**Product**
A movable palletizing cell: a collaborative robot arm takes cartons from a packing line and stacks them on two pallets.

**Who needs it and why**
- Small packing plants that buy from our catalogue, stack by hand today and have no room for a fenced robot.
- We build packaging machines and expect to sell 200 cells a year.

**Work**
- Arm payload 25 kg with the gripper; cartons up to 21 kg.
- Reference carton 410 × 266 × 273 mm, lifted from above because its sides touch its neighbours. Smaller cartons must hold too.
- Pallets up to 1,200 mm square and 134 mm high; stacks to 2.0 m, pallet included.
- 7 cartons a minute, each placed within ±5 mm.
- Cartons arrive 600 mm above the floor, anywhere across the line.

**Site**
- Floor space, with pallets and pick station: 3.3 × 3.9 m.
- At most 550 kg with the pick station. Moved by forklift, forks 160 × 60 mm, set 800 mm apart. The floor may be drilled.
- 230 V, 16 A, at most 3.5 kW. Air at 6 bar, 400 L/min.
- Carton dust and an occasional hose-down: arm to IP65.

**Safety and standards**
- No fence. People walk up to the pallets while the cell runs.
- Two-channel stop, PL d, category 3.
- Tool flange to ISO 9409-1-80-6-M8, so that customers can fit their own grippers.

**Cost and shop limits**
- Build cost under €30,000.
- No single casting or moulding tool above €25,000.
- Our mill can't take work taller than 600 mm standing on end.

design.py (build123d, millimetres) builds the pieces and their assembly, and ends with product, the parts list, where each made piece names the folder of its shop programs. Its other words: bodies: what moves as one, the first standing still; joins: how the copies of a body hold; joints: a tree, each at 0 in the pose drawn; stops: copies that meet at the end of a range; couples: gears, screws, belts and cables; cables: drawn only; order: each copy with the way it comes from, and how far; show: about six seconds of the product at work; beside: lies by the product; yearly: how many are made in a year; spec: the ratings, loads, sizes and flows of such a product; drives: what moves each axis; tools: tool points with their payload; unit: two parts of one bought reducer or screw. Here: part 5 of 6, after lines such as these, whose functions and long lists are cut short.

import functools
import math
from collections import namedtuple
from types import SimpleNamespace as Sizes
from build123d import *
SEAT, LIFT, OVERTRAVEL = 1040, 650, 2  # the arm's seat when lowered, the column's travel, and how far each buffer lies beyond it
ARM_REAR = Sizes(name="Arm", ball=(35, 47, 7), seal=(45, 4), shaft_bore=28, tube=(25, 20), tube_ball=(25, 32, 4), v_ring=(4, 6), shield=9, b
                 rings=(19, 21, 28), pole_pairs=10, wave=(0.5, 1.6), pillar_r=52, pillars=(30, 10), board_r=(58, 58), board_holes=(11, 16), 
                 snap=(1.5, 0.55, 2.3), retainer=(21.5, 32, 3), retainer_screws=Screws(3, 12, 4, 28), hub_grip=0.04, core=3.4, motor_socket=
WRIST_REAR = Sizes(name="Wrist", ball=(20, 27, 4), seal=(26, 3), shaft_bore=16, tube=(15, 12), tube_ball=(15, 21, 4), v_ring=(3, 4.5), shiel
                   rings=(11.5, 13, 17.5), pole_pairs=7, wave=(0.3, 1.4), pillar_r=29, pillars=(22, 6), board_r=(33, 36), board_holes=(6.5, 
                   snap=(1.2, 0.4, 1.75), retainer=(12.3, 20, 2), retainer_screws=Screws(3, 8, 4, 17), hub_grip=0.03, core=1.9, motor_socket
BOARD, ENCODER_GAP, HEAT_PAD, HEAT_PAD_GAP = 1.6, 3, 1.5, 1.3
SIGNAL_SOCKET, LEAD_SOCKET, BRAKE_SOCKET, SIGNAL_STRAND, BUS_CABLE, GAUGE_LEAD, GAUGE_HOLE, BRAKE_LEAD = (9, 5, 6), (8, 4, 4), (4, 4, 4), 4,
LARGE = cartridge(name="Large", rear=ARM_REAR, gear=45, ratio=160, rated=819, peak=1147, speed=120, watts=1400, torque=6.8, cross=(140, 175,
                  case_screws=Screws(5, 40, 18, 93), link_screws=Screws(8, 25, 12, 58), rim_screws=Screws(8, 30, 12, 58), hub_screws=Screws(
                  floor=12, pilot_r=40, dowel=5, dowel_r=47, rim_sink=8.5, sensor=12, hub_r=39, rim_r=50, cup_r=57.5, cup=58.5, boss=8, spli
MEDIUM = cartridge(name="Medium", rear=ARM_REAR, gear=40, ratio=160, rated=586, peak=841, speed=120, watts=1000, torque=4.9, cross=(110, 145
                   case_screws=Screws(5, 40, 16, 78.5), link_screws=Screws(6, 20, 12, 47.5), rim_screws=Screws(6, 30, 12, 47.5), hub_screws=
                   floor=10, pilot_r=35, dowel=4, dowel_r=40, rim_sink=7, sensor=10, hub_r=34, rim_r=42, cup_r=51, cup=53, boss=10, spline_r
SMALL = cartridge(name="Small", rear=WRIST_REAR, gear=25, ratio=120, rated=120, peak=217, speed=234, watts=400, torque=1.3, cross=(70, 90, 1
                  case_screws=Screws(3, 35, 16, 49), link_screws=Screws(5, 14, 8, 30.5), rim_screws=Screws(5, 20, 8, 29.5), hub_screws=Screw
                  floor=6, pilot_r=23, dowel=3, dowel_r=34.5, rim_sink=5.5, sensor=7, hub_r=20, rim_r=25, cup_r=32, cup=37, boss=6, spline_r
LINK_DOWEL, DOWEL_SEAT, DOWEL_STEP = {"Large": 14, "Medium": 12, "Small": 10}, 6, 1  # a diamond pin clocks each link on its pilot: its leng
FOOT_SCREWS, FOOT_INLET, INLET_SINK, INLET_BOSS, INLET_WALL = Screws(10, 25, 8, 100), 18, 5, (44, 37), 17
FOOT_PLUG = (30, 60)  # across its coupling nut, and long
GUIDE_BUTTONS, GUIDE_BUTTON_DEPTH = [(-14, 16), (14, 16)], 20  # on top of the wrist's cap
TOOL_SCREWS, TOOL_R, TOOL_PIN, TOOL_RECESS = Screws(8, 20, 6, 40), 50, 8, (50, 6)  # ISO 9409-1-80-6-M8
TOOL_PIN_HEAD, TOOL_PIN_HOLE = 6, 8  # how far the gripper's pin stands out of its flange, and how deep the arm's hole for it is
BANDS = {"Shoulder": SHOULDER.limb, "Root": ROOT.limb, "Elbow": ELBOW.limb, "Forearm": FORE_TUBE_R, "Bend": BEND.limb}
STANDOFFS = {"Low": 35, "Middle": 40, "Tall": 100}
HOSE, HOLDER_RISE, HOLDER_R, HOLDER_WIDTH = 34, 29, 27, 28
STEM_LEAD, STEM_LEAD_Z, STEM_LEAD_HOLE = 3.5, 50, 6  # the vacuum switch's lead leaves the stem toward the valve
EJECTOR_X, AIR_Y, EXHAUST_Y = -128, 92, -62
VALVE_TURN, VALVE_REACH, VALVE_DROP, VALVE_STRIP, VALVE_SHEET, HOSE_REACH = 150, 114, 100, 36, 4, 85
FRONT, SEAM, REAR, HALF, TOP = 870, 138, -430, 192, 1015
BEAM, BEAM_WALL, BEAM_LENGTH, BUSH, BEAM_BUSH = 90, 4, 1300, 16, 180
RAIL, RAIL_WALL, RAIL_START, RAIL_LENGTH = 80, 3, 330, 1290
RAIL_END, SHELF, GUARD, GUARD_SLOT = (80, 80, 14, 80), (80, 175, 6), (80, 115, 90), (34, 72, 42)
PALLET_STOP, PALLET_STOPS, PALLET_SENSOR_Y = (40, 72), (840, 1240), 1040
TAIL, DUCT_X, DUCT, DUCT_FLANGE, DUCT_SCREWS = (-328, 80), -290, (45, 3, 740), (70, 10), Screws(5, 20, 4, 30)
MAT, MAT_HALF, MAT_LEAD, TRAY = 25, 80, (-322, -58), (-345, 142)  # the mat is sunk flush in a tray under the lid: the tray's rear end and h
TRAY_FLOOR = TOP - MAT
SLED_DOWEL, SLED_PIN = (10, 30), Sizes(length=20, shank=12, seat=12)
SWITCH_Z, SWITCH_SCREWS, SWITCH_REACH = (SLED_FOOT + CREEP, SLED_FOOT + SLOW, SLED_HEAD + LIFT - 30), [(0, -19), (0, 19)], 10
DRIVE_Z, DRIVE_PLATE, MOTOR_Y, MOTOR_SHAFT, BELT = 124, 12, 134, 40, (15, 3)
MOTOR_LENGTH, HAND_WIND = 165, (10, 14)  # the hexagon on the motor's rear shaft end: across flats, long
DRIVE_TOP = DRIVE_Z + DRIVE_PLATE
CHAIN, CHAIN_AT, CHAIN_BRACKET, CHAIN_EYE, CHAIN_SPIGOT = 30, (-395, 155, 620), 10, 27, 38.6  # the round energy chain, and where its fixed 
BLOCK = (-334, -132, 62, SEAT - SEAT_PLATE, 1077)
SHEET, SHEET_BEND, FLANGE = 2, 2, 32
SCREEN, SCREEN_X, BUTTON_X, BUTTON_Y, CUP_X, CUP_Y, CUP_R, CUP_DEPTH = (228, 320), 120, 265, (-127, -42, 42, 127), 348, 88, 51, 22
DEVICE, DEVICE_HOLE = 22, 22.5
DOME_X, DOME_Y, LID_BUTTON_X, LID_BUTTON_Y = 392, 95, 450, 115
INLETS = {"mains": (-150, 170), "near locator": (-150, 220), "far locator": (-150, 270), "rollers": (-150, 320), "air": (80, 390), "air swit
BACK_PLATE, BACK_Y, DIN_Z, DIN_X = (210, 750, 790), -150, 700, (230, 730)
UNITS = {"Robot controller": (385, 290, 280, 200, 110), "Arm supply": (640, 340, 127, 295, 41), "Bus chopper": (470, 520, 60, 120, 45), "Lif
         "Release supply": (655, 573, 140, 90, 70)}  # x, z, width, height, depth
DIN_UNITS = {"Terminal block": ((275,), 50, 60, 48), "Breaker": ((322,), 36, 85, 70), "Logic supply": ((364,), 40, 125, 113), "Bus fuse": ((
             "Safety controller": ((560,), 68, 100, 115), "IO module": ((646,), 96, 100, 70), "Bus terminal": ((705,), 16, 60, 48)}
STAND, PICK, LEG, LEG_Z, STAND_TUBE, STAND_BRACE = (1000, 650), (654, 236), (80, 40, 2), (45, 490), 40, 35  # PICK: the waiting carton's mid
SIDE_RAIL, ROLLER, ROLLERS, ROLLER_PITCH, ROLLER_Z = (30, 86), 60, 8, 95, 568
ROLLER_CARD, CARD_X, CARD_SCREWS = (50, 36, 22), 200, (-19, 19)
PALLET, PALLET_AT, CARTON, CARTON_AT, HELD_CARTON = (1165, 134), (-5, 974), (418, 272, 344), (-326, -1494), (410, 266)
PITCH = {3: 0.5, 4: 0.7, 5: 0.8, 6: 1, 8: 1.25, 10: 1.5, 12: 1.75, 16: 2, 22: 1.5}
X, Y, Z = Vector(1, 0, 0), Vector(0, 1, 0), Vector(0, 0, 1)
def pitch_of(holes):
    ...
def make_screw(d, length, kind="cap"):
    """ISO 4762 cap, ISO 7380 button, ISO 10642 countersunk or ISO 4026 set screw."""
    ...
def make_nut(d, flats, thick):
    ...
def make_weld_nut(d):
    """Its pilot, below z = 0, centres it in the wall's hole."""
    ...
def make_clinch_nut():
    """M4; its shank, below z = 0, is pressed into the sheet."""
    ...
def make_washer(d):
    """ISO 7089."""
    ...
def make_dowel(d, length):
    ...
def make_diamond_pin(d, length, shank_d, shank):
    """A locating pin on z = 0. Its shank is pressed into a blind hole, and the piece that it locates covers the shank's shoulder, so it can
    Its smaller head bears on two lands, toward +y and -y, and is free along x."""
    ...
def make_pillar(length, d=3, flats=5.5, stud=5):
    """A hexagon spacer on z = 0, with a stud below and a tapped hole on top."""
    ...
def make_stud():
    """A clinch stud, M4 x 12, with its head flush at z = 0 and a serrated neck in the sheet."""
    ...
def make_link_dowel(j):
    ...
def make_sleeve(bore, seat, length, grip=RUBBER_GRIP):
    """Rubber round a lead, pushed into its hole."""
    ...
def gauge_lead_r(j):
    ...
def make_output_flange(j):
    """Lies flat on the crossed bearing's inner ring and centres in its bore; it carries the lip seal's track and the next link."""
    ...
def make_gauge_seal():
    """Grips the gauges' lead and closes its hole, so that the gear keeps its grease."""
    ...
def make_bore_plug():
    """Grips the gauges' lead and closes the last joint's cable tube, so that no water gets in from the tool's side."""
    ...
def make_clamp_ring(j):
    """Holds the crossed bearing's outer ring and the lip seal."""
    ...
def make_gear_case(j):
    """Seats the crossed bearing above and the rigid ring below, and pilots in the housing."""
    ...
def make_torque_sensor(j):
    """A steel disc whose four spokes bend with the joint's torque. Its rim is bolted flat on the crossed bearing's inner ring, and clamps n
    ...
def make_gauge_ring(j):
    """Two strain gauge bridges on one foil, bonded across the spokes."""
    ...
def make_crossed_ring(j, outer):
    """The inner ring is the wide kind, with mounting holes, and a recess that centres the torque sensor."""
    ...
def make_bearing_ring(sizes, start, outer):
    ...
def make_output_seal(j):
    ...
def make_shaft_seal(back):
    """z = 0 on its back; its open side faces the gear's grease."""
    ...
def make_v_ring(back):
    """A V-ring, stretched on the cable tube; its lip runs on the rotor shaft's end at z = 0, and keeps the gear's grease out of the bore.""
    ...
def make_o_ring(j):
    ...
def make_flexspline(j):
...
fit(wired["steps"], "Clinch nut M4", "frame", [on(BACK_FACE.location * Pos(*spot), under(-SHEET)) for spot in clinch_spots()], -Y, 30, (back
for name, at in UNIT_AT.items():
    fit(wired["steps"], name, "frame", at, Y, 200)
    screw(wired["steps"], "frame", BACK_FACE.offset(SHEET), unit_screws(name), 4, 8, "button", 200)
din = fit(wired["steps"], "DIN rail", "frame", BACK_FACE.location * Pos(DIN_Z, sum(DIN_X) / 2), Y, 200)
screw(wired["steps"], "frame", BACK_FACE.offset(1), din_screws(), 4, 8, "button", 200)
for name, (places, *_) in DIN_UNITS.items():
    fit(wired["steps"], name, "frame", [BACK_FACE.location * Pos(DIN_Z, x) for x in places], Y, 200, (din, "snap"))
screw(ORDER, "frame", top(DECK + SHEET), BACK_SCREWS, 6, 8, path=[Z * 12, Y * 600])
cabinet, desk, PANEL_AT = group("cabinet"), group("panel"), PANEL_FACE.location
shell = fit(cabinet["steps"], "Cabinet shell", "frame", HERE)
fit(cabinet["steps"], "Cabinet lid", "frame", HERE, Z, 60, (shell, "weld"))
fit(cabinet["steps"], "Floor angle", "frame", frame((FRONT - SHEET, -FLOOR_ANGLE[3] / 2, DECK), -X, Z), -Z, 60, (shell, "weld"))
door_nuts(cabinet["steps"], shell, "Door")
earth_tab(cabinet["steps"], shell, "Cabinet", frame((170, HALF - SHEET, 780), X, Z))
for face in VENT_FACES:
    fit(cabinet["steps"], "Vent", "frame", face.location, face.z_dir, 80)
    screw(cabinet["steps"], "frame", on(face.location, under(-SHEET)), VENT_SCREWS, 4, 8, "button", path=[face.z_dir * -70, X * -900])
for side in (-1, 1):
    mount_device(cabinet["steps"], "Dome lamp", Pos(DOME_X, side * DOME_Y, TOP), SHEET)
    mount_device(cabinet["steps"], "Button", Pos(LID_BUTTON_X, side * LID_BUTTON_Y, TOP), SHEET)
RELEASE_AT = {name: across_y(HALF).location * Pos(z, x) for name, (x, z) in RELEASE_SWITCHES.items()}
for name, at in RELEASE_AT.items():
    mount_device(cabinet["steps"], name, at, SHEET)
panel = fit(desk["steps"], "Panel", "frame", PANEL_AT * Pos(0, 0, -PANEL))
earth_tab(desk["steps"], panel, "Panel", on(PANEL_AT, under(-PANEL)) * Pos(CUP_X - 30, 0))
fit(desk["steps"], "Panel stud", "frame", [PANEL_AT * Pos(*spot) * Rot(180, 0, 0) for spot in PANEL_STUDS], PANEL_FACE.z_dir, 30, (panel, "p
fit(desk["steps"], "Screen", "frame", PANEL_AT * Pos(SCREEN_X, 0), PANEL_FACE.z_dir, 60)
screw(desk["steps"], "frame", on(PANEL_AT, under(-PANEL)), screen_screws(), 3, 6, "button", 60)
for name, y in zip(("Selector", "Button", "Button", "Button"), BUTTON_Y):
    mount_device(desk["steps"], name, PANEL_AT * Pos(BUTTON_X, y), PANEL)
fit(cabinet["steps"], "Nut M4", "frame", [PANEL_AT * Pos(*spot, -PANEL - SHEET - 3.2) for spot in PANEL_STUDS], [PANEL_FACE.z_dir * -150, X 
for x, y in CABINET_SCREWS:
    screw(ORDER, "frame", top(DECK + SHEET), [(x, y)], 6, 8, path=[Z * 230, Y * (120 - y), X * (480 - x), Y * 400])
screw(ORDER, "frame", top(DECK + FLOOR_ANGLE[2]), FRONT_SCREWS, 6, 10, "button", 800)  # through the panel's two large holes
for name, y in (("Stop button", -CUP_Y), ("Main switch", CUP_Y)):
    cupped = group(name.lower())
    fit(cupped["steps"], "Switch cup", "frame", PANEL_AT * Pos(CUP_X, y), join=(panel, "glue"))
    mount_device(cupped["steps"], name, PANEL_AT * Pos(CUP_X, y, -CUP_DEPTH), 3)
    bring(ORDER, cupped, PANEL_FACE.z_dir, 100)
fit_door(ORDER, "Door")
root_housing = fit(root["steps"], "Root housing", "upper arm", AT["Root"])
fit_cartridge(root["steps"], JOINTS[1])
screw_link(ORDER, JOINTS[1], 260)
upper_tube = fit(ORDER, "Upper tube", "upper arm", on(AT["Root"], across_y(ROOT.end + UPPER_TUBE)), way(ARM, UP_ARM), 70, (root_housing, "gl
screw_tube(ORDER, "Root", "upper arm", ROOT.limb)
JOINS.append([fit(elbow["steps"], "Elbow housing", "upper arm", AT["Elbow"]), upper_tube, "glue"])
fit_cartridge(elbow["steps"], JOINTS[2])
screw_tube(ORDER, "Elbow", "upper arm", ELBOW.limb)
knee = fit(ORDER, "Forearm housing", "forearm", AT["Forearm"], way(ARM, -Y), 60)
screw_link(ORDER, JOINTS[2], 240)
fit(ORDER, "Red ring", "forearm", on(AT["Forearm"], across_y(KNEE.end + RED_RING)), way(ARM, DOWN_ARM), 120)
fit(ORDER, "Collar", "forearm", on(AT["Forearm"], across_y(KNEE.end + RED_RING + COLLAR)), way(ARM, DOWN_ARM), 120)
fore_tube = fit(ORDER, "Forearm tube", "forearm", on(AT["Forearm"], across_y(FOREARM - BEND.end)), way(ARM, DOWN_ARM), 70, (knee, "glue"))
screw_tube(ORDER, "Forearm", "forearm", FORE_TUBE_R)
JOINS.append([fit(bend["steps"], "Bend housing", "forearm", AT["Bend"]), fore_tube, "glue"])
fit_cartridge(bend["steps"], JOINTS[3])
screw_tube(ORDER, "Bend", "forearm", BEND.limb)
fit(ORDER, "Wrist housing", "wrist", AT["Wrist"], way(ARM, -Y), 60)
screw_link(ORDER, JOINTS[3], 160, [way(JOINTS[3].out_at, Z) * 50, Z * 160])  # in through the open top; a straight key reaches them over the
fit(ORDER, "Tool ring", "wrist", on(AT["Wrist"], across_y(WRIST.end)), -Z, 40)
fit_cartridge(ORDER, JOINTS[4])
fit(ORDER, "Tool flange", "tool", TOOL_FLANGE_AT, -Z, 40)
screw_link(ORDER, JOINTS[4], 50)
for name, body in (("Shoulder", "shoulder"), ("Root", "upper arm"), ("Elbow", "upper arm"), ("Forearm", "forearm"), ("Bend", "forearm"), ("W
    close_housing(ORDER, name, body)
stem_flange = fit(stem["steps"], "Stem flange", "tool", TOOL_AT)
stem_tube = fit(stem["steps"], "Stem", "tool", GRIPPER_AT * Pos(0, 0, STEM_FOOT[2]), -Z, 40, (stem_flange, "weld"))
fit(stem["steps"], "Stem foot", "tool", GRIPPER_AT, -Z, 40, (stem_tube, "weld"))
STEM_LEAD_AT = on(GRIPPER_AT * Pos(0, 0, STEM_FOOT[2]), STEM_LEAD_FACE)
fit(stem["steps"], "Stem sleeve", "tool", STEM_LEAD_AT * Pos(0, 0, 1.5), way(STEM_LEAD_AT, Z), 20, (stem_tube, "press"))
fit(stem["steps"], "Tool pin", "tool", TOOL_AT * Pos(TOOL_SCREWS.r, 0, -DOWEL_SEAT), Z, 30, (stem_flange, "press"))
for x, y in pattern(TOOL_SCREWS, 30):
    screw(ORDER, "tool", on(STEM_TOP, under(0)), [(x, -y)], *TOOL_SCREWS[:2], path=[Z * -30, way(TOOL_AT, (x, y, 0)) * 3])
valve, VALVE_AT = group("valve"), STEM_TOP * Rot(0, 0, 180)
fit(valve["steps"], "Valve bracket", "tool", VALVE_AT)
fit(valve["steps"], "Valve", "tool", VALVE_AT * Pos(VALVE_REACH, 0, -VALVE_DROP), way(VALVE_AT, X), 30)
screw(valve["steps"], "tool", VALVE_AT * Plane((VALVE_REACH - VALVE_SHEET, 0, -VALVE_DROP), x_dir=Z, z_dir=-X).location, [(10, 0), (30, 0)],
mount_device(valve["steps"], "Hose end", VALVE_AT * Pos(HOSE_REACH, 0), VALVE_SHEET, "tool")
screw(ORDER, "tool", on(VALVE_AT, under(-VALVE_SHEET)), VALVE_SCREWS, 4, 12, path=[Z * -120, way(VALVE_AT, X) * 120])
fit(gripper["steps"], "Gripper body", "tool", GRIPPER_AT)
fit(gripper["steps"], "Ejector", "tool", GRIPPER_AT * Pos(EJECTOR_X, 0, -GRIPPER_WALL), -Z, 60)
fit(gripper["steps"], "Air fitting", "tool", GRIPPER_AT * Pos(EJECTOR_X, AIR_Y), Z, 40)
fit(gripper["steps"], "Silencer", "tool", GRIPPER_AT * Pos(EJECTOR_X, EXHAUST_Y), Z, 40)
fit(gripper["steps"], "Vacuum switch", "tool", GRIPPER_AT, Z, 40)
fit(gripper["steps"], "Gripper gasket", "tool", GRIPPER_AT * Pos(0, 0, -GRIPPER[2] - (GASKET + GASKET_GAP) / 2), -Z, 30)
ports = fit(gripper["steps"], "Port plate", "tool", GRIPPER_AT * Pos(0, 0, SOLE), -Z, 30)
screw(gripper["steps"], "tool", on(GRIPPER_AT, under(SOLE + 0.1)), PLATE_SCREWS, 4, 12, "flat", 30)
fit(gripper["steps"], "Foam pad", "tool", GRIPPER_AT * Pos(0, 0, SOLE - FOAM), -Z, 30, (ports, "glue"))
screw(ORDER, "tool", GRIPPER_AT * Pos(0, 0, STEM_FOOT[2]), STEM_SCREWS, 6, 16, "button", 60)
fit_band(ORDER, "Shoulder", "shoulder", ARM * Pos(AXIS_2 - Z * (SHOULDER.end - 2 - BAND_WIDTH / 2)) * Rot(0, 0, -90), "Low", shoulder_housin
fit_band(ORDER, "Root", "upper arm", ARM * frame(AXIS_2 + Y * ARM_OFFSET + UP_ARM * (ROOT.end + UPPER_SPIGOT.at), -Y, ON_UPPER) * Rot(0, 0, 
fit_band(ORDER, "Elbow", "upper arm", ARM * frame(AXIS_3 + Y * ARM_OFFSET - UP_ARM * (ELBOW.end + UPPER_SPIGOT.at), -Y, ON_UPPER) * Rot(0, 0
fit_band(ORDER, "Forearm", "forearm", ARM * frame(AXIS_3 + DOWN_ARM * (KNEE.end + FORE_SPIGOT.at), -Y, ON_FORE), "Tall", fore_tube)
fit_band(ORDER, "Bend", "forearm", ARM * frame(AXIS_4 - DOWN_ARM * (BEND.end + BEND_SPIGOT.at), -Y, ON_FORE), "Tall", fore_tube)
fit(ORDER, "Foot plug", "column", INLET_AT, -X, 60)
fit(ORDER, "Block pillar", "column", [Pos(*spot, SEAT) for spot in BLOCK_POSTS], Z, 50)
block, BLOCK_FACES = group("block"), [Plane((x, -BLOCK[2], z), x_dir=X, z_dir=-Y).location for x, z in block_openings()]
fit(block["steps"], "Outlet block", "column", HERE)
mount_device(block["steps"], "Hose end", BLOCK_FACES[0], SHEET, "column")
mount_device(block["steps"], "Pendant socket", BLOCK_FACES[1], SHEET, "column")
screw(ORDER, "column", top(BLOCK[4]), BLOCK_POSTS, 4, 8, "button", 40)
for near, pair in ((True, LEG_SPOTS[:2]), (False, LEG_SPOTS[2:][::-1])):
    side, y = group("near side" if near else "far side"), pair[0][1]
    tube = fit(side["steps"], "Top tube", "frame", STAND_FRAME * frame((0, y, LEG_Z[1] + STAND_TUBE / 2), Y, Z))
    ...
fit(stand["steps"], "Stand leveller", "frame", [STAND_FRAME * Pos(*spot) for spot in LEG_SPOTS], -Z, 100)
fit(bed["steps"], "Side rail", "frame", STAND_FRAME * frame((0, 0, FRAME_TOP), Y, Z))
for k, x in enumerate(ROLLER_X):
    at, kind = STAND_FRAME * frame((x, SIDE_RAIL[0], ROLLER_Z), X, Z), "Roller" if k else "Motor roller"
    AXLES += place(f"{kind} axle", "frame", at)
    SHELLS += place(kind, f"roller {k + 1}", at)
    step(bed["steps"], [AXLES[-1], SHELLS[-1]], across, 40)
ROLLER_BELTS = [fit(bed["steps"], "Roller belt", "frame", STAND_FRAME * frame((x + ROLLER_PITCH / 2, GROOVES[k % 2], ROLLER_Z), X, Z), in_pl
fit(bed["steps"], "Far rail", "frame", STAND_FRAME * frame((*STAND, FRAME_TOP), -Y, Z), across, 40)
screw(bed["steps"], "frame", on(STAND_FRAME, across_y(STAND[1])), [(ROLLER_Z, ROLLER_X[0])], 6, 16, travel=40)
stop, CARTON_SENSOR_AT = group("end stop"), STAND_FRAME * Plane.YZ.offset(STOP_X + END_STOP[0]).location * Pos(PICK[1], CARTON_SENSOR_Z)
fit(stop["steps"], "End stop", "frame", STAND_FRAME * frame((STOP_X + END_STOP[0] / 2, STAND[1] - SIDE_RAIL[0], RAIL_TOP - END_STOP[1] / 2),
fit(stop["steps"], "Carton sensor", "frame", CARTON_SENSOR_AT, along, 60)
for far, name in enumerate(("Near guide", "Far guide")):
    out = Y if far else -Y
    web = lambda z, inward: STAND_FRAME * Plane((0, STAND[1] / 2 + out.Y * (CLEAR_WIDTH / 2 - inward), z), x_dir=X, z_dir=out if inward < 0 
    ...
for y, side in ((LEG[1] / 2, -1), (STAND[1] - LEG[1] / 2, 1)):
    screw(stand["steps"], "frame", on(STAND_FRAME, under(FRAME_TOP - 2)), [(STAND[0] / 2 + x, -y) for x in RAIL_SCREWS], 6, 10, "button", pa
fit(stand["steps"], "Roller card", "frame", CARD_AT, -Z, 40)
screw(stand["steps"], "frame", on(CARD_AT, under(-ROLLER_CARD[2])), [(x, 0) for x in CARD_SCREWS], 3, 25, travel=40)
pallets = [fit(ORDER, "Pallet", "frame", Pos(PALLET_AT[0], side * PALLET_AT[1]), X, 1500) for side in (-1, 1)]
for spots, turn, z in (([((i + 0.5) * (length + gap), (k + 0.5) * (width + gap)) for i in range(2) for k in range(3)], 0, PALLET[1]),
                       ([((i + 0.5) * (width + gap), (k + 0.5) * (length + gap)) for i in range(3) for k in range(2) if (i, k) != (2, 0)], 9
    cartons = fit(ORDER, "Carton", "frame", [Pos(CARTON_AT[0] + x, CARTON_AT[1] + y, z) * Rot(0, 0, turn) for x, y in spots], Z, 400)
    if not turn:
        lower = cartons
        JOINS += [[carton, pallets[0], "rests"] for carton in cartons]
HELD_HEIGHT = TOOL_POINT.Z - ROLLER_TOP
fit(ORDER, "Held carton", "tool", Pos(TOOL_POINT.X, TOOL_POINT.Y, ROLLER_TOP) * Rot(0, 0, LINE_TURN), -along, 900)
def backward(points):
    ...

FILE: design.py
for k, at in enumerate(GUIDE_BUTTON_AT):
    x, y = guide_socket_spot()
    for core in (-0.7, 0.7):
        cable(1, "black rubber", ("wrist", at, (core, 0, -GUIDE_BUTTON_DEPTH), -Z), ("wrist", JOINTS[4].at, (x + 2 - 4 * k + core, -y, -SMALL.drive_board - BOARD - LEAD_SOCKET[2]), Z))
for joint in JOINTS:
    j, back = joint.sizes, joint.sizes.rear
    r, side, level, bend = gauge_lead_r(j), 0 if joint is JOINTS[-1] else back.tube[1] / 2 - 1.2, j.sensor_board + BOARD + LEAD_SOCKET[2] / 2, 3.2 * GAUGE_LEAD
    cable(GAUGE_LEAD, "black rubber", (joint.output, joint.out_at, (-r, 0, 0.6 - j.cross_end), Z), (joint.output, joint.out_at, (-r, 0, 4), Z), (joint.output, joint.out_at, (-(r + side) / 2, 0, 4 + (r - side) / 2), X),
          (joint.output, joint.out_at, (-side, 0, 4), -Z), (joint.case, joint.at, (side, 0, bend - level), -Z), (joint.case, joint.at, (side + bend, 0, -level), X), (joint.case, joint.at, (gauge_socket_x(back) - LEAD_SOCKET[1] / 2, 0, -level), X))

HOSE_END = VALVE_AT * Pos(HOSE_REACH, 0)
cable(HOSE, "black rubber", ("column", BLOCK_FACES[0], (0, 0, 5), Z), ("column", HERE, (-193, -240, 1016), (0.4, -1, -0.3)), ("shoulder", HERE, (-10, -292, 980), (1, 0.12, 0.05)), ("shoulder", HERE, (160, -167, 1046), (0.3, 0.8, 0.5)),
      (*HOLDERS[0][:3], X), ("shoulder", ARM, (151, 30, 1302), (-0.25, 0.3, 1)), ("shoulder", ARM, (112, 68, 1426), (-0.45, 0.38, 0.85)), ("upper arm", ARM, (46, 130, 1504), (-0.6, 0.5, 0.8)), *HOLDERS[1:3], ("upper arm", ARM, (-796, 170, 2003), (-1, -0.35, 0)), *HOLDERS[3:],
      ("forearm", ARM, (-1440, -30, 1370), (-0.05, -0.55, -1)), ("tool", HOSE_END, (0, 0, 5), -Z))
VALVE_MIDDLE = VALVE_AT * Pos(VALVE_REACH + 19, 0, -VALVE_DROP)
cable(8, "black rubber", ("tool", HOSE_END, (0, 0, -10), -Z), ("tool", VALVE_MIDDLE, (-30, -34, 44), (0.4, -0.5, -1)), ("tool", VALVE_MIDDLE, (0, -15, 12), Y))
cable(8, "black rubber", ("tool", VALVE_MIDDLE, (0, 0, 0), -Z), ("tool", GRIPPER_AT, (EJECTOR_X, AIR_Y, 26), -Z))
for core in (-1.2, 1.2):
    cable(2, "black rubber", ("tool", HOSE_END, (core, 6, -10), -Z), ("tool", VALVE_MIDDLE, (-20, 26, 68 + core), X), ("tool", VALVE_MIDDLE, (core, 4, 46), -Z))
cable(STEM_LEAD, "black rubber", ("tool", GRIPPER_AT, (0, 0, 26), Z), ("tool", STEM_LEAD_AT, (0, 0, -6), Z), ("tool", STEM_LEAD_AT, (0, 0, 4), Z), ("tool", HOSE_END, (-28, 0, -90), (0.4, 0, 1)), ("tool", HOSE_END, (-6, 0, -10), Z))


def terminal(name, up=0, across=0, copy=0):
    """A point on the front of a unit on the back plate."""
    if name in UNITS:
        x, z, _, _, deep = UNITS[name]
    else:
        x, z, deep = DIN_UNITS[name][0][copy], DIN_Z, DIN_UNITS[name][3]
    return Vector(x + across, BACK_Y + SHEET + deep, z + up)


def leaving(spot):
    return ("frame", HERE, tuple(spot), Y)


def wire(d, a, b):
    """A loop from one unit's front to another's."""
    crown = (a + b) / 2
    crown.Y = max(a.Y, b.Y) + min(math.hypot(a.X - b.X, a.Z - b.Z) / 2, 90)
    cable(d, "grey plastic", leaving(a), ("frame", HERE, tuple(crown), (b.X - a.X, 0, b.Z - a.Z)), *backward([leaving(b)]))


def feed(d, spot, *onward, finish="grey plastic"):
    cable(d, finish, leaving(spot), *onward)


def pair(spot, *onward):
    """Two wires side by side, out and back."""
    for side in (-1.1, 1.1):
        beside = Vector(1, 0.3, 0.3) * side
        feed(2, spot + beside, *((body, Pos(beside) * at, *rest) for body, at, *rest in onward))


def fixed(*points):
    """Points on the frame, each with its direction."""
    return [("frame", HERE, spot, heading) for spot, heading in points]


def to_near_wall(z, y=-165):
    """Across the cabinet's open back, and on beside the lift."""
    return fixed(((230, 40, z), -X), ((135, -60, z), (-0.4, -1, 0)), ((20, y, z), -X))


def through_gland(name, across=0):
    return [("frame", INLET_FACES[name], (across, 0, -12), Z), ("frame", INLET_FACES[name], (across, 0, 24), Z)]


def to_inlet(name, z, across=0):
    y, level = INLETS[name]
    return [*to_near_wall(z, across - 165), *fixed(((-320, min(y, -150) + across, level + 25), (-1, 0, -0.5))), *through_gland(name, across)]


def in_chain(x=0, y=0):
    """Down from the fixed end, round the bend that leaves the lift its travel, and up to the duct's mouth."""
    (x0, y0, z0), low = CHAIN_AT, DUCT_MOUTH - 60
    across = Vector(DUCT_X - x0, -y0)
    return [*fixed(((x0 + x, y0 + y, z0 - 13), -Z), ((x0 + x, y0 + y, low), -Z)), ("column", HERE, (x0 + x + across.X / 2, y0 + y + across.Y / 2, low - across.length / 2), across),
            ("column", HERE, (DUCT_X + x, y, low), Z), ("column", HERE, (DUCT_X + x, y, DUCT_MOUTH - 13), Z)]


def up_duct(x, y):
    return [*fixed(((CHAIN_AT[0] + x, CHAIN_AT[1] + y, CHAIN_AT[2] + 20), -Z)), *in_chain(x, y), ("column", HERE, (DUCT_X + x, y, SEAT - 18), Z)]


def past_lift(z):
    """Along the far wall, from the cabinet to behind the mast."""
    return fixed(((130, 145, z), -X), ((-325, 160, z), -X))


def behind_panel(x, y, deep):
    return ("frame", PANEL_AT, (x, y, -deep), Z)


def over_units(z):
    return fixed(((480, 70, z), -X))


cable(CHAIN, "black plastic", *in_chain())
feed(11, terminal("Terminal block", -10), *to_inlet("mains", 660), finish="black rubber")
feed(9, terminal("Terminal block", 12), ("frame", HERE, (480, 110, 610), X), behind_panel(CUP_X, CUP_Y + 5, CUP_DEPTH + 45))
feed(9, terminal("Breaker", 12), ("frame", HERE, (500, 90, 590), X), behind_panel(CUP_X, CUP_Y - 5, CUP_DEPTH + 45))
for d, a, b in ((5, terminal("Breaker"), terminal("Logic supply", 14)), (8, terminal("Breaker", -14, 8), terminal("Arm supply", 110, -50)), (7, terminal("Breaker", -14, -8), terminal("Lift drive", 60)),
                (11, terminal("Arm supply", 130, -30), terminal("Bus fuse", -14)), (11, terminal("Bus fuse", 14), terminal("Contactor", -14, 8)), (11, terminal("Contactor", 14, -10), terminal("Contactor", 14, 10, 1)),
                (11, terminal("Contactor", -14, 10, 1), terminal("Bus terminal", -14)), (7, terminal("Contactor", -14, -10, 1), terminal("Bus chopper", -48)), (6, terminal("Lift drive", -50), terminal("Brake resistor", -50)),
                (3, terminal("Bus fuse", 0, 10), terminal("Safety controller", 14, -8)), (4, terminal("Safety controller", 14, 4), terminal("Bus terminal", 16)), (5, terminal("Robot controller", 0, 110), terminal("Bus terminal", 9)),
                (4, terminal("Logic supply"), terminal("Safety controller", 14, -20)), (4, terminal("Release supply", -38, -20), terminal("Robot controller", 70, 100)), (4, terminal("Safety controller", 14, 20), terminal("IO module", 14, -35)),
                (3, terminal("Safety controller", 0, -20), terminal("Contactor", 0, 12)), (3, terminal("Safety controller", -14, -20), terminal("Contactor", 0, -10, 1)), (5, terminal("Robot controller", 70, -100), terminal("Lift drive", -68)),
                (5, terminal("Safety controller", -7, -8), terminal("Lift drive", 45)), (5, terminal("Robot controller", 70, 60), terminal("Safety controller", -14)),
                (5, terminal("Safety controller", -7, -20), terminal("Lift drive", 30)), (4, terminal("Safety controller", 7, 20), terminal("Bus terminal", -7)),
                (4, terminal("Logic supply", -14, 12), terminal("Release supply", -38, -50)), (5, terminal("Release supply", 38, -40), terminal("Safety controller", -14, 10))):
    wire(d, a, b)
for k, (name, by_way_of) in enumerate((("Deck", [((210, -30, 400), -Z)]), ("Housing", [((130, 60, 790), -X)]), ("Cabinet", []), ("Hatch", [((130, 145, 560), -X)]), ("Door", [((480, 120, 720), X)]), ("Panel", [((500, 30, 770), X)]))):
    feed(3, terminal("Terminal block", 16 * (k % 3 - 1), 18 if k > 2 else -18), *fixed(*by_way_of), ("frame", EARTHS[name], (0, 0, 11), -Z), finish="#7fae2e plastic")

feed(9, terminal("Lift drive", 0), *fixed(((150, MOTOR_Y, 400), (-1, 0, -1)), ((39, MOTOR_Y, DRIVE_TOP + MOTOR_LENGTH - 25), -X)))
feed(4, terminal("Safety controller", 0, -8), *fixed(((400, 90, 560), (-1, 0, -1)), ((130, 20, 185), (-1, -0.2, -0.5)), ((43, 0, DRIVE_TOP + 22), -X)))
for z, level, across in zip(SWITCH_Z, (675, 690, 790), (-28, -18, 28)):
    feed(5, terminal("Safety controller", 7, across), *over_units(level), *to_near_wall(level, -150), *fixed(((-205, -150, z), -X), ((MAST_BACK - 20, -105, z), Y), ((MAST_BACK - 20, -17, z), Y), ((MAST_BACK - 3, 0, z), X), ((MAST_LAND, 0, z), X)))
feed(4, terminal("Safety controller", -7, 28), *over_units(805), *to_near_wall(805), *fixed(((-260, -150, 880), (-1, 0.5, 0.6)), ((*MAT_LEAD, TRAY_FLOOR - 26), Z), ((*MAT_LEAD, TRAY_FLOOR), Z)))
for k, at in enumerate(RELEASE_AT.values()):
    feed(5, terminal("Safety controller", 0, 16 + 10 * k), ("frame", at, (0, 0, -30), Z))

on_stand = lambda *points: [("frame", STAND_FRAME, spot, heading) for spot, heading in points]
card = lambda x: ((CARD_X + x, (LEG[1] + ROLLER_CARD[1]) / 2, LEG_Z[1] - 11), -Y)
inside = LEG[1] + 12  # just behind the near top tube
cable(4, "black rubber", *on_stand(((ROLLER_X[0], SIDE_RAIL[0] + 3, ROLLER_Z - 9), -Z), ((ROLLER_X[0] + 3, SIDE_RAIL[0] + 3.5, FRAME_TOP + 16), (0.3, 0.1, -1)), ((CARD_X - 16, inside + 2, FRAME_TOP - 22), -Z), card(-16)))
cable(4, "black rubber", ("frame", CARTON_SENSOR_AT, (0, 0, 20), Z), *on_stand(((STOP_X + 90, PICK[1] - 60, 560), (0, -1, -0.6)), ((STOP_X, inside, 512), -X), ((CARD_X + 60, inside, 512), -X), ((CARD_X, inside + 4, 496), (-0.3, 0, -1)), card(0)))
feed(6, terminal("IO module", -14, -20), *over_units(765), *to_inlet("rollers", 765), *on_stand(((STAND[0] + 60, 150, 400), (-1, 0, 0.4)), ((STAND[0] - 200, inside + 4, 480), -X), ((CARD_X + 90, inside + 4, 480), -X), ((CARD_X + 34, inside + 4, 479), -X), card(16)),
     finish="black rubber")

feed(BUS_CABLE, terminal("Bus terminal"), *fixed(((560, 110, 700), -X)), *past_lift(700), *up_duct(-7, 2), ("column", HERE, (DUCT_X + 32, 2, SEAT + FOOT_INLET), X), ("column", INLET_AT, (0, 0, 12 + FOOT_PLUG[1]), -Z), finish="black rubber")
feed(5, terminal("IO module", -14, -35), *past_lift(720), *up_duct(4, 6), ("column", HERE, (DUCT_X + 30, -12, SEAT + 6), (1, -0.4, 0)), ("column", BLOCK_FACES[0], (-5, 0, -10), Z))
feed(4, terminal("Robot controller", 70, -50), *past_lift(675), *up_duct(9.5, 1), ("column", HERE, (DUCT_X + 8, -16, SEAT + 10), -Y), ("column", BLOCK_FACES[1], (0, 0, -10), Z))
cable(10, "black rubber", ("frame", REGULATOR_FACE.location, (-27, 0, 35), -X), *fixed(((REAR - 66, 75, 345), Z)), *backward(through_gland("air")), *fixed(((REAR + 50, 75, 435), Z), ((REAR + 45, 70, 660), Z), ((REAR + 42, 109, 699), Y)),
      *up_duct(4, -7), ("column", HERE, (DUCT_X + 38, -12, SEAT + 18), X), ("column", BLOCK_FACES[0], (0, 2, -10), Z))
feed(4, terminal("IO module", 0, -35), *over_units(745), *to_inlet("air switch", 745), ("frame", REGULATOR_FACE.location, (52, 72, 42), (-0.5, -1, 0)), ("frame", REGULATOR_FACE.location, (37, 25, 24), -Y), finish="black rubber")

feed(5, terminal("Safety controller", -14, 20), ("frame", HERE, (660, 20, 600), X), behind_panel(CUP_X, -CUP_Y, CUP_DEPTH + 45))
feed(6, terminal("Robot controller", 70), ("frame", HERE, (500, 70, 600), (0.3, 0, 1)), behind_panel(SCREEN_X, 60, 36))
for k, y in enumerate(BUTTON_Y):
    pair(terminal("IO module", -14, 10 + 8 * k), ("frame", HERE, (720, y / 2 + 30, 730), (0.3, y / 200, 1)), behind_panel(BUTTON_X, y, 30))
for k, side in enumerate((-1, 1)):
    pair(terminal("IO module", 14, 10 * k), ("frame", HERE, (520, 20 + 40 * k, 830), (-1, 0, 0.6)), ("frame", HERE, (DOME_X, side * DOME_Y, TOP - 14), Z))
    pair(terminal("IO module", 14, 20 + 10 * k), ("frame", HERE, (540, 30 + 40 * k, 845), (-1, 0, 0.6)), ("frame", HERE, (LID_BUTTON_X, side * LID_BUTTON_Y, TOP - 30), Z))
for face, (up, across), by_way_of in zip(VENT_FACES, ((7, -12), (-7, 12), (7, 12)), (((340, 30, 830), (-0.3, 0, 1)), ((620, 60, 450), (0.5, 0, -1)), ((300, 40, 830), (-1, 0, 1)))):
    pair(terminal("Logic supply", up, across), *fixed(by_way_of), ("frame", face.location, (57, 0, -45), Z))
for name, k, (at, end, side) in zip(("near locator", "far locator"), (0, 1), SCANNERS):
    hole, shelf, level = end - 50 + shelf_spots()[0], RAIL + SHELF[2], 710 + 16 * k
    into_rail = lambda x: [("frame", at, (x, BEAM_BUSH - 40, 150), (0, 1, -0.6)), ("frame", at, (x, BEAM_BUSH, RAIL + 4), -Z), ("frame", at, (x, BEAM_BUSH + 45, RAIL / 2), Y)]
    feed(5, terminal("Safety controller", 7 * k, 8), *over_units(level), *to_inlet(name, level, -2.2), *into_rail(-2.2 * side), ("frame", at, (0, hole - 40, RAIL / 2), Y),
         ("frame", at, (0, hole, shelf), Z), ("frame", at, (0, hole + 22, shelf + 20), Y), ("frame", at, (0, end - 50 + shelf_spots()[1] - 37, shelf + 20), Y), finish="black rubber")
    feed(4, terminal("IO module", 0, 8 * k - 22), *over_units(level + 6), *to_inlet(name, level + 6, 2.6), *into_rail(2.6 * side), ("frame", at, (6 * side, PALLET_SENSOR_Y - 16, RAIL / 2), Y),
         ("frame", at, (22 * side, PALLET_SENSOR_Y, RAIL / 2), X * side), finish="black rubber")

def placed(name, piece):
    return [at * piece for at in PLACES[name]]


if __name__ == "__main__":
    assembly = Compound(children=[
        *placed("Deck", make_deck()),  # Deck
        *placed("Fork tube", make_fork_tube()),  # Fork tube
        *placed("Side bar", make_side_bar()),  # Side bar
        *placed("Cross bar", make_cross_bar()),  # Cross bar
        *placed("Rear beam", make_rear_beam()),  # Rear beam
        *placed("Floor tab", make_floor_tab()),  # Floor tab
        *placed("Pit wall", make_pit_wall()),  # Pit wall
        *placed("Lift bed", make_lift_bed()),  # Lift bed
        *placed("Weld nut M16", make_weld_nut(16)),  # Weld nut M16
        *placed("Weld nut M8", make_weld_nut(8)),  # Weld nut M8
        *placed("Earth tab", make_earth_tab()),  # Earth tab
        *placed("Base leveller", make_levelling_foot(45, 106)),  # Base leveller
        *placed("Locator rail", make_locator_rail()),  # Locator rail
        *placed("Rail end", make_rail_end()),  # Rail end
        *placed("Pallet stop", make_pallet_stop()),  # Pallet stop
        *placed("Pallet sensor", make_pallet_sensor()),  # Pallet sensor
        *placed("Scanner shelf", make_scanner_shelf()),  # Scanner shelf
        *placed("Scanner", make_scanner()),  # Scanner
        *placed("Guard cheek", make_guard_cheek()),  # Guard cheek
        *placed("Guard front", make_guard_front()),  # Guard front
        *placed("Guard cap", make_guard_cap()),  # Guard cap
        *placed("Cable bush", make_cable_bush()),  # Cable bush
        *placed("Mast foot", make_mast_foot()),  # Mast foot
        *placed("Mast", make_mast()),  # Mast
        *placed("Chain bracket", make_chain_bracket()),  # Chain bracket
        *placed("Chain end", make_chain_end()),  # Chain end
        *placed("Buffer", make_buffer()),  # Buffer
        *placed("Lift switch", make_lift_switch()),  # Lift switch
        *placed("Guide rail", make_guide_rail()),  # Guide rail
        *placed("Ball screw", make_ball_screw()),  # Ball screw
        *placed("Ball nut", make_ball_nut()),  # Ball nut
        *placed("Nut plate", make_nut_plate()),  # Nut plate
        *placed("Column", make_column()),  # Column
        *placed("Sled dowel", make_dowel(*SLED_DOWEL)),  # Sled dowel
        *placed("Sled diamond pin", make_diamond_pin(SLED_DOWEL[0], SLED_PIN.length, SLED_PIN.shank, SLED_PIN.seat)),  # Sled diamond pin
        *placed("Sled", make_sled()),  # Sled
        *placed("Carriage", make_carriage()),  # Carriage
        *placed("Drive plate", make_drive_plate()),  # Drive plate
        *placed("Screw support", make_screw_support(False)),  # Screw support
        *placed("Support sleeve", make_screw_support(True)),  # Support sleeve
        *placed("Screw brake", make_screw_brake()),  # Screw brake
        *placed("Screw brake disc", make_screw_brake_disc()),  # Screw brake disc
        *placed("Lift motor", make_lift_motor()),  # Lift motor
        *placed("Lift rotor", make_lift_rotor()),  # Lift rotor
        *placed("Washer M5", make_washer(5)),  # Washer M5
        *placed("Nut M5", make_nut(5, 8, 4.7)),  # Nut M5
        *placed("Screw key", make_key(0)),  # Screw key
        *placed("Screw pulley", make_pulley(0)),  # Screw pulley
        *placed("Motor key", make_key(1)),  # Motor key
        *placed("Motor pulley", make_pulley(1)),  # Motor pulley
        *placed("Belt", make_belt()),  # Belt
        *placed("Drive post", make_drive_post()),  # Drive post
        *placed("Mast cap", make_mast_cap()),  # Mast cap
        *placed("Housing lid", make_housing_lid()),  # Housing lid
        *placed("Mat tray", make_mat_tray()),  # Mat tray
        *placed("Duct guide", make_duct_guide()),  # Duct guide
        *placed("Mat sleeve", make_sleeve(4.1, 8, 6)),  # Mat sleeve
        *placed("Safety mat", make_safety_mat()),  # Safety mat
        *placed("Seat plate", make_seat_plate()),  # Seat plate
        *placed("Cable duct", make_cable_duct()),  # Cable duct
        *placed("Duct flange", make_duct_flange()),  # Duct flange
        *placed("Foot dowel", make_dowel(8, 20)),  # Foot dowel
        *placed("Shoulder housing", make_housing("Shoulder")),  # Shoulder housing
        *placed("Large output flange", make_output_flange(LARGE)),  # Large output flange
        *placed("Large link dowel", make_link_dowel(LARGE)),  # Large link dowel
        *placed("Gauge seal", make_gauge_seal()),  # Gauge seal
        *placed("Bore plug", make_bore_plug()),  # Bore plug
        *placed("Large crossed bearing inner", make_crossed_ring(LARGE, False)),  # Large crossed bearing inner
        *placed("Large crossed bearing outer", make_crossed_ring(LARGE, True)),  # Large crossed bearing outer
        *placed("Large torque sensor", make_torque_sensor(LARGE)),  # Large torque sensor
        *placed("Large gauge ring", make_gauge_ring(LARGE)),  # Large gauge ring
        *placed("Large flexspline", make_flexspline(LARGE)),  # Large flexspline
        *placed("Large cable tube", make_cable_tube(LARGE)),  # Large cable tube
        *placed("Arm V-ring", make_v_ring(ARM_REAR)),  # Arm V-ring
        *placed("Large rotor shaft", make_rotor_shaft(LARGE)),  # Large rotor shaft
        *placed("Large rotor", make_rotor(LARGE)),  # Large rotor
        *placed("Arm retainer", make_retainer(ARM_REAR)),  # Arm retainer
        *placed("Arm snap ring", make_snap_ring(ARM_REAR)),  # Arm snap ring
        *placed("Arm ball bearing inner", make_bearing_ring(ARM_REAR.ball, 0, False)),  # Arm ball bearing inner
        *placed("Arm ball bearing outer", make_bearing_ring(ARM_REAR.ball, 0, True)),  # Arm ball bearing outer
        *placed("Arm wave washer", make_wave_washer(ARM_REAR)),  # Arm wave washer
        *placed("Large motor case", make_motor_case(LARGE)),  # Large motor case
        *placed("Large stator", make_stator(LARGE)),  # Large stator
        *placed("Large end shield", make_end_shield(LARGE)),  # Large end shield
        *placed("Arm lead bush", make_sleeve(ARM_REAR.lead + 0.1, ARM_REAR.lead + 2, ARM_REAR.shield + 1.5)),  # Arm lead bush
        *placed("Arm shaft seal", make_shaft_seal(ARM_REAR)),  # Arm shaft seal
        *placed("Large wave generator", make_wave_generator(LARGE)),  # Large wave generator
        *placed("Large circular spline", make_circular_spline(LARGE)),  # Large circular spline
        *placed("Large gear case", make_gear_case(LARGE)),  # Large gear case
        *placed("Arm brake", make_brake(ARM_REAR)),  # Arm brake
        *placed("Arm brake disc", make_brake_disc(ARM_REAR)),  # Arm brake disc
        *placed("Arm encoder hub", make_encoder_hub(ARM_REAR)),  # Arm encoder hub
        *placed("Arm tube bearing inner", make_bearing_ring(ARM_REAR.tube_ball, 0, False)),  # Arm tube bearing inner
        *placed("Arm tube bearing outer", make_bearing_ring(ARM_REAR.tube_ball, 0, True)),  # Arm tube bearing outer
        *placed("Arm motor encoder", make_motor_encoder(ARM_REAR)),  # Arm motor encoder
        *placed("Arm output encoder", make_output_encoder(ARM_REAR)),  # Arm output encoder
        *placed("Arm long pillar", make_pillar(ARM_REAR.pillars[0])),  # Arm long pillar
        *placed("Arm sensor board", make_board(ARM_REAR, False)),  # Arm sensor board
        *placed("Arm short pillar", make_pillar(ARM_REAR.pillars[1])),  # Arm short pillar
        *placed("Arm board link", make_socket(*LEAD_SOCKET[:2], ARM_REAR.pillars[1] / 2)),  # Arm board link
        *placed("Arm heat bridge", make_heat_bridge(ARM_REAR)),  # Arm heat bridge
        *placed("Arm heat pad", make_heat_pad(ARM_REAR)),  # Arm heat pad
        *placed("Arm drive board", make_board(ARM_REAR, True)),  # Arm drive board
        *placed("Arm bus socket", make_socket(*ARM_REAR.socket)),  # Arm bus socket
        *placed("Arm motor socket", make_socket(*ARM_REAR.motor_socket)),  # Arm motor socket
        *placed("Signal socket", make_socket(*SIGNAL_SOCKET)),  # Signal socket
        *placed("Lead socket", make_socket(*LEAD_SOCKET)),  # Lead socket
        *placed("Brake socket", make_socket(*BRAKE_SOCKET)),  # Brake socket
        *placed("Large O-ring", make_o_ring(LARGE)),  # Large O-ring
        *placed("Large clamp ring", make_clamp_ring(LARGE)),  # Large clamp ring
        *placed("Large lip seal", make_output_seal(LARGE)),  # Large lip seal
        *placed("Foot", make_foot()),  # Foot
        *placed("Foot connector", make_foot_connector()),  # Foot connector
        *placed("Foot plug", make_foot_plug()),  # Foot plug
        *placed("Housing shell", make_housing_shell()),  # Housing shell
        *placed("Housing side", make_housing_side()),  # Housing side
        *placed("Floor angle", make_floor_angle()),  # Floor angle
        *placed("Weld nut M4", make_weld_nut(4)),  # Weld nut M4
        *placed("Gland", make_gland()),  # Gland
        *placed("Ring nut", make_nut(DEVICE, 27, 5)),  # Ring nut
        *placed("Hatch", make_door("Hatch")),  # Hatch
        *placed("Back plate", make_back_plate()),  # Back plate

        *placed("Clinch nut M4", make_clinch_nut()),  # Clinch nut M4
        *placed("Robot controller", make_unit("Robot controller")),  # Robot controller
        *placed("Arm supply", make_unit("Arm supply")),  # Arm supply
        *placed("Bus chopper", make_unit("Bus chopper")),  # Bus chopper
        *placed("Lift drive", make_unit("Lift drive")),  # Lift drive
        *placed("Brake resistor", make_unit("Brake resistor")),  # Brake resistor
        *placed("Release supply", make_unit("Release supply")),  # Release supply
        *placed("Air regulator", make_air_regulator()),  # Air regulator
        *placed("DIN rail", make_din_rail()),  # DIN rail
        *placed("Nut M4", make_nut(4, 7, 3.2)),  # Nut M4
        *placed("Terminal block", make_din_unit("Terminal block")),  # Terminal block
        *placed("Breaker", make_din_unit("Breaker")),  # Breaker
        *placed("Bus fuse", make_din_unit("Bus fuse")),  # Bus fuse
        *placed("Contactor", make_din_unit("Contactor")),  # Contactor
        *placed("Logic supply", make_din_unit("Logic supply")),  # Logic supply
        *placed("Safety controller", make_din_unit("Safety controller")),  # Safety controller
        *placed("IO module", make_din_unit("IO module")),  # IO module
        *placed("Bus terminal", make_din_unit("Bus terminal")),  # Bus terminal
        *placed("Cabinet shell", make_cabinet_shell()),  # Cabinet shell
        *placed("Cabinet lid", make_cabinet_lid()),  # Cabinet lid
        *placed("Vent", make_vent()),  # Vent
        *placed("Dome lamp", make_dome()),  # Dome lamp
        *placed("Panel", make_panel()),  # Panel
        *placed("Panel stud", make_stud()),  # Panel stud
        *placed("Screen", make_screen()),  # Screen
        *placed("Selector", make_selector()),  # Selector
        *placed("Release switch", make_release_switch()),  # Release switch
        *placed("Button", make_button()),  # Button
        *placed("Switch cup", make_switch_cup()),  # Switch cup
        *placed("Stop button", make_stop_button()),  # Stop button
        *placed("Main switch", make_main_switch()),  # Main switch
        *placed("Door", make_door("Door")),  # Door
        *placed("Root housing", make_housing("Root")),  # Root housing
        *placed("Upper tube", make_upper_tube()),  # Upper tube
        *placed("Elbow housing", make_housing("Elbow")),  # Elbow housing
        *placed("Medium output flange", make_output_flange(MEDIUM)),  # Medium output flange
        *placed("Medium link dowel", make_link_dowel(MEDIUM)),  # Medium link dowel
        *placed("Medium crossed bearing inner", make_crossed_ring(MEDIUM, False)),  # Medium crossed bearing inner
        *placed("Medium crossed bearing outer", make_crossed_ring(MEDIUM, True)),  # Medium crossed bearing outer
        *placed("Medium torque sensor", make_torque_sensor(MEDIUM)),  # Medium torque sensor
        *placed("Medium gauge ring", make_gauge_ring(MEDIUM)),  # Medium gauge ring
        *placed("Medium flexspline", make_flexspline(MEDIUM)),  # Medium flexspline
        *placed("Medium cable tube", make_cable_tube(MEDIUM)),  # Medium cable tube
        *placed("Medium rotor shaft", make_rotor_shaft(MEDIUM)),  # Medium rotor shaft
        *placed("Medium rotor", make_rotor(MEDIUM)),  # Medium rotor
        *placed("Medium motor case", make_motor_case(MEDIUM)),  # Medium motor case
        *placed("Medium stator", make_stator(MEDIUM)),  # Medium stator
        *placed("Medium end shield", make_end_shield(MEDIUM)),  # Medium end shield
        *placed("Medium wave generator", make_wave_generator(MEDIUM)),  # Medium wave generator
        *placed("Medium circular spline", make_circular_spline(MEDIUM)),  # Medium circular spline
        *placed("Medium gear case", make_gear_case(MEDIUM)),  # Medium gear case
        *placed("Medium O-ring", make_o_ring(MEDIUM)),  # Medium O-ring
        *placed("Medium clamp ring", make_clamp_ring(MEDIUM)),  # Medium clamp ring
        *placed("Medium lip seal", make_output_seal(MEDIUM)),  # Medium lip seal
        *placed("Forearm housing", make_housing("Forearm")),  # Forearm housing
        *placed("Red ring", make_red_ring()),  # Red ring
        *placed("Collar", make_collar()),  # Collar
        *placed("Forearm tube", make_forearm_tube()),  # Forearm tube
        *placed("Bend housing", make_housing("Bend")),  # Bend housing
        *placed("Small output flange", make_output_flange(SMALL)),  # Small output flange
        *placed("Small link dowel", make_link_dowel(SMALL)),  # Small link dowel
        *placed("Small crossed bearing inner", make_crossed_ring(SMALL, False)),  # Small crossed bearing inner
        *placed("Small crossed bearing outer", make_crossed_ring(SMALL, True)),  # Small crossed bearing outer
        *placed("Small torque sensor", make_torque_sensor(SMALL)),  # Small torque sensor
        *placed("Small gauge ring", make_gauge_ring(SMALL)),  # Small gauge ring
        *placed("Small flexspline", make_flexspline(SMALL)),  # Small flexspline
        *placed("Small cable tube", make_cable_tube(SMALL)),  # Small cable tube
        *placed("Wrist V-ring", make_v_ring(WRIST_REAR)),  # Wrist V-ring
        *placed("Small rotor shaft", make_rotor_shaft(SMALL)),  # Small rotor shaft
        *placed("Small rotor", make_rotor(SMALL)),  # Small rotor
        *placed("Wrist retainer", make_retainer(WRIST_REAR)),  # Wrist retainer
        *placed("Wrist snap ring", make_snap_ring(WRIST_REAR)),  # Wrist snap ring
        *placed("Wrist ball bearing inner", make_bearing_ring(WRIST_REAR.ball, 0, False)),  # Wrist ball bearing inner
        *placed("Wrist ball bearing outer", make_bearing_ring(WRIST_REAR.ball, 0, True)),  # Wrist ball bearing outer
        *placed("Wrist wave washer", make_wave_washer(WRIST_REAR)),  # Wrist wave washer
        *placed("Small motor case", make_motor_case(SMALL)),  # Small motor case
        *placed("Small stator", make_stator(SMALL)),  # Small stator
        *placed("Small end shield", make_end_shield(SMALL)),  # Small end shield
        *placed("Wrist lead bush", make_sleeve(WRIST_REAR.lead + 0.1, WRIST_REAR.lead + 2, WRIST_REAR.shield + 1.5)),  # Wrist lead bush
        *placed("Wrist shaft seal", make_shaft_seal(WRIST_REAR)),  # Wrist shaft seal
        *placed("Small wave generator", make_wave_generator(SMALL)),  # Small wave generator
        *placed("Small circular spline", make_circular_spline(SMALL)),  # Small circular spline
        *placed("Small gear case", make_gear_case(SMALL)),  # Small gear case
        *placed("Wrist brake", make_brake(WRIST_REAR)),  # Wrist brake
        *placed("Wrist brake disc", make_brake_disc(WRIST_REAR)),  # Wrist brake disc
        *placed("Wrist encoder hub", make_encoder_hub(WRIST_REAR)),  # Wrist encoder hub
        *placed("Wrist tube bearing inner", make_bearing_ring(WRIST_REAR.tube_ball, 0, False)),  # Wrist tube bearing inner
        *placed("Wrist tube bearing outer", make_bearing_ring(WRIST_REAR.tube_ball, 0, True)),  # Wrist tube bearing outer
        *placed("Wrist motor encoder", make_motor_encoder(WRIST_REAR)),  # Wrist motor encoder
        *placed("Wrist output encoder", make_output_encoder(WRIST_REAR)),  # Wrist output encoder
        *placed("Wrist long pillar", make_pillar(WRIST_REAR.pillars[0])),  # Wrist long pillar
        *placed("Wrist sensor board", make_board(WRIST_REAR, False)),  # Wrist sensor board
        *placed("Wrist short pillar", make_pillar(WRIST_REAR.pillars[1])),  # Wrist short pillar
        *placed("Wrist board link", make_socket(*LEAD_SOCKET[:2], WRIST_REAR.pillars[1] / 2)),  # Wrist board link
        *placed("Wrist heat bridge", make_heat_bridge(WRIST_REAR)),  # Wrist heat bridge
        *placed("Wrist heat pad", make_heat_pad(WRIST_REAR)),  # Wrist heat pad
        *placed("Wrist drive board", make_board(WRIST_REAR, True)),  # Wrist drive board
        *placed("Wrist bus socket", make_socket(*WRIST_REAR.socket)),  # Wrist bus socket
        *placed("Wrist motor socket", make_socket(*WRIST_REAR.motor_socket)),  # Wrist motor socket
        *placed("End socket", make_socket(*SIGNAL_SOCKET)),  # End socket
        *placed("Small O-ring", make_o_ring(SMALL)),  # Small O-ring
        *placed("Small clamp ring", make_clamp_ring(SMALL)),  # Small clamp ring
        *placed("Small lip seal", make_output_seal(SMALL)),  # Small lip seal
        *placed("Wrist housing", make_housing("Wrist")),  # Wrist housing
        *placed("Tool ring", make_tool_ring()),  # Tool ring
        *placed("Guide button", make_guide_button()),  # Guide button
        *placed("Button nut", make_nut(12, 14, 3)),  # Button nut
        *placed("Tool flange", make_tool_flange()),  # Tool flange
        *placed("Tool pin", make_diamond_pin(TOOL_PIN, DOWEL_SEAT + TOOL_PIN_HEAD, TOOL_PIN + DOWEL_STEP, DOWEL_SEAT)),  # Tool pin
        *placed("Shoulder gasket", make_gasket("Shoulder")),  # Shoulder gasket
        *placed("Shoulder cover", make_cover("Shoulder")),  # Shoulder cover
        *placed("Root gasket", make_gasket("Root")),  # Root gasket
        *placed("Root cover", make_cover("Root")),  # Root cover
        *placed("Elbow gasket", make_gasket("Elbow")),  # Elbow gasket
        *placed("Elbow cover", make_cover("Elbow")),  # Elbow cover
        *placed("Forearm gasket", make_gasket("Forearm")),  # Forearm gasket
        *placed("Forearm cover", make_cover("Forearm")),  # Forearm cover
        *placed("Bend gasket", make_gasket("Bend")),  # Bend gasket
        *placed("Bend cover", make_cover("Bend")),  # Bend cover
        *placed("Wrist gasket", make_gasket("Wrist")),  # Wrist gasket
        *placed("Wrist cap", make_wrist_cap()),  # Wrist cap
        *placed("Stem flange", make_stem_flange()),  # Stem flange
        *placed("Stem", make_stem()),  # Stem
        *placed("Stem foot", make_stem_foot()),  # Stem foot
        *placed("Stem sleeve", make_sleeve(STEM_LEAD + 0.1, STEM_LEAD_HOLE, 6)),  # Stem sleeve
        *placed("Valve bracket", make_valve_bracket()),  # Valve bracket
        *placed("Valve", make_valve()),  # Valve
        *placed("Hose end", make_hose_end()),  # Hose end
        *placed("Gripper body", make_gripper_body()),  # Gripper body
        *placed("Ejector", make_ejector()),  # Ejector
        *placed("Air fitting", make_air_fitting()),  # Air fitting
        *placed("Silencer", make_silencer()),  # Silencer
        *placed("Vacuum switch", make_vacuum_switch()),  # Vacuum switch
        *placed("Gripper gasket", make_gripper_gasket()),  # Gripper gasket
        *placed("Port plate", make_port_plate()),  # Port plate
        *placed("Foam pad", make_foam_pad()),  # Foam pad
        *placed("Shoulder band", make_band(BANDS["Shoulder"])),  # Shoulder band
        *placed("Low standoff", make_standoff(STANDOFFS["Low"])),  # Low standoff
        *placed("Hose holder", make_hose_holder()),  # Hose holder
        *placed("Root band", make_band(BANDS["Root"])),  # Root band
        *placed("Middle standoff", make_standoff(STANDOFFS["Middle"])),  # Middle standoff
        *placed("Elbow band", make_band(BANDS["Elbow"])),  # Elbow band
        *placed("Forearm band", make_band(BANDS["Forearm"])),  # Forearm band
        *placed("Tall standoff", make_standoff(STANDOFFS["Tall"])),  # Tall standoff
        *placed("Bend band", make_band(BANDS["Bend"])),  # Bend band
        *placed("Block pillar", make_pillar(BLOCK[4] - SHEET - SEAT, 4, 7, 6)),  # Block pillar
        *placed("Outlet block", make_outlet_block()),  # Outlet block
        *placed("Pendant socket", make_pendant_socket()),  # Pendant socket
        *placed("Top tube", make_top_tube()),  # Top tube
        *placed("Leg", make_leg()),  # Leg
        *placed("Long brace", make_long_brace()),  # Long brace
        *placed("Leg plate", make_leg_plate()),  # Leg plate
        *placed("Cross brace", make_cross_brace()),  # Cross brace
        *placed("Stand leveller", make_levelling_foot(38, 80)),  # Stand leveller
        *placed("Side rail", make_side_rail(False)),  # Side rail
        *placed("Far rail", make_side_rail(True)),  # Far rail
        *placed("Motor roller", make_roller()),  # Motor roller
        *placed("Motor roller axle", make_axle(True)),  # Motor roller axle
        *placed("Roller", make_roller()),  # Roller
        *placed("Roller axle", make_axle(False)),  # Roller axle
        *placed("Roller belt", make_roller_belt()),  # Roller belt
        *placed("Roller card", make_roller_card()),  # Roller card
        *placed("End stop", make_end_stop()),  # End stop
        *placed("Carton sensor", make_carton_sensor()),  # Carton sensor
        *placed("Near guide", make_carton_guide(False)),  # Near guide
        *placed("Far guide", make_carton_guide(True)),  # Far guide
        *placed("Pallet", make_pallet()),  # Pallet
        *placed("Carton", make_carton(*CARTON)),  # Carton
        *placed("Held carton", make_carton(*HELD_CARTON, HELD_HEIGHT)),  # Held carton
        *placed("Button screw M3x6", make_screw(3, 6, "button")),  # Button screw M3x6
        *placed("Button screw M4x8", make_screw(4, 8, "button")),  # Button screw M4x8
        *placed("Button screw M4x12", make_screw(4, 12, "button")),  # Button screw M4x12
        *placed("Button screw M4x16", make_screw(4, 16, "button")),  # Button screw M4x16
        *placed("Button screw M5x10", make_screw(5, 10, "button")),  # Button screw M5x10
        *placed("Button screw M5x16", make_screw(5, 16, "button")),  # Button screw M5x16
        *placed("Button screw M6x10", make_screw(6, 10, "button")),  # Button screw M6x10
        *placed("Button screw M6x16", make_screw(6, 16, "button")),  # Button screw M6x16
        *placed("Cap screw M3x8", make_screw(3, 8)),  # Cap screw M3x8
        *placed("Cap screw M3x10", make_screw(3, 10)),  # Cap screw M3x10
        *placed("Cap screw M3x12", make_screw(3, 12)),  # Cap screw M3x12
        *placed("Cap screw M3x16", make_screw(3, 16)),  # Cap screw M3x16
        *placed("Cap screw M3x25", make_screw(3, 25)),  # Cap screw M3x25
        *placed("Cap screw M3x30", make_screw(3, 30)),  # Cap screw M3x30
        *placed("Cap screw M3x35", make_screw(3, 35)),  # Cap screw M3x35
        *placed("Cap screw M3x45", make_screw(3, 45)),  # Cap screw M3x45
        *placed("Cap screw M4x10", make_screw(4, 10)),  # Cap screw M4x10
        *placed("Cap screw M4x12", make_screw(4, 12)),  # Cap screw M4x12
        *placed("Cap screw M4x30", make_screw(4, 30)),  # Cap screw M4x30
        *placed("Cap screw M5x12", make_screw(5, 12)),  # Cap screw M5x12
        *placed("Cap screw M5x14", make_screw(5, 14)),  # Cap screw M5x14
        *placed("Cap screw M5x20", make_screw(5, 20)),  # Cap screw M5x20
        *placed("Cap screw M5x30", make_screw(5, 30)),  # Cap screw M5x30
        *placed("Cap screw M5x40", make_screw(5, 40)),  # Cap screw M5x40
        *placed("Cap screw M6x8", make_screw(6, 8)),  # Cap screw M6x8
        *placed("Cap screw M6x12", make_screw(6, 12)),  # Cap screw M6x12
        *placed("Cap screw M6x16", make_screw(6, 16)),  # Cap screw M6x16
        *placed("Cap screw M6x20", make_screw(6, 20)),  # Cap screw M6x20
        *placed("Cap screw M6x25", make_screw(6, 25)),  # Cap screw M6x25
        *placed("Cap screw M6x30", make_screw(6, 30)),  # Cap screw M6x30
        *placed("Cap screw M6x35", make_screw(6, 35)),  # Cap screw M6x35
        *placed("Cap screw M6x40", make_screw(6, 40)),  # Cap screw M6x40
        *placed("Cap screw M8x16", make_screw(8, 16)),  # Cap screw M8x16
        *placed("Cap screw M8x20", make_screw(8, 20)),  # Cap screw M8x20
        *placed("Cap screw M8x25", make_screw(8, 25)),  # Cap screw M8x25
        *placed("Cap screw M8x30", make_screw(8, 30)),  # Cap screw M8x30
        *placed("Cap screw M8x45", make_screw(8, 45)),  # Cap screw M8x45
        *placed("Cap screw M8x120", make_screw(8, 120)),  # Cap screw M8x120
        *placed("Cap screw M10x20", make_screw(10, 20)),  # Cap screw M10x20
        *placed("Cap screw M10x25", make_screw(10, 25)),  # Cap screw M10x25
        *placed("Cap screw M10x30", make_screw(10, 30)),  # Cap screw M10x30
        *placed("Cap screw M12x20", make_screw(12, 20)),  # Cap screw M12x20
        *placed("Cap screw M12x35", make_screw(12, 35)),  # Cap screw M12x35
        *placed("Cap screw M12x50", make_screw(12, 50)),  # Cap screw M12x50
        *placed("Countersunk screw M4x10", make_screw(4, 10, "flat")),  # Countersunk screw M4x10
        *placed("Countersunk screw M4x12", make_screw(4, 12, "flat")),  # Countersunk screw M4x12
        *placed("Countersunk screw M4x16", make_screw(4, 16, "flat")),  # Countersunk screw M4x16
        *placed("Countersunk screw M5x12", make_screw(5, 12, "flat")),  # Countersunk screw M5x12
        *placed("Set screw M4x6", make_screw(4, 6, "set")),  # Set screw M4x6
        *placed("Set screw M4x8", make_screw(4, 8, "set")),  # Set screw M4x8
    ])


# ================================================================== the product
A6061, A6063, A7075, A356, S235, DC01, CRMO, A304 = "aluminium 6061-T6", "aluminium 6063-T6", "aluminium 7075-T6", "aluminium A356", "mild steel S235", "steel DC01", "alloy steel 42CrMo4", "stainless steel 304"
SILVER, GREY, DARK, RED, BLACK = "#c4c6ca paint", "#8e8f93 plastic", "#333335 paint", "#c8202a paint", "black plastic"
PIECES = {}


def made(material, finish, *names, **more):
    PIECES.update({name: {"folder": name.lower().replace(" ", "_"), "material": material, "finish": finish, **more} for name in names})


def bought(name, what, material, finish, grams, *threads, **more):
    PIECES[name] = {"bought": what, "material": material, "finish": finish, "grams": grams, **more}
    if threads:
        PIECES[name]["threads"] = [thread for some in threads for thread in some]


def tapped(*all_holes):
    return [{"male": False, "d": h.d, "pitch": pitch_of(h), "from": listed(h.face.from_local_coords((*p, 0))), "to": listed(h.face.from_local_coords((*p, -h.depth)))} for h in all_holes for p in h.spots]


def threaded(d, start, end, fine=None):
    return [{"male": True, "d": d, "pitch": fine or PITCH[d], "from": [0, 0, start], "to": [0, 0, end]}]
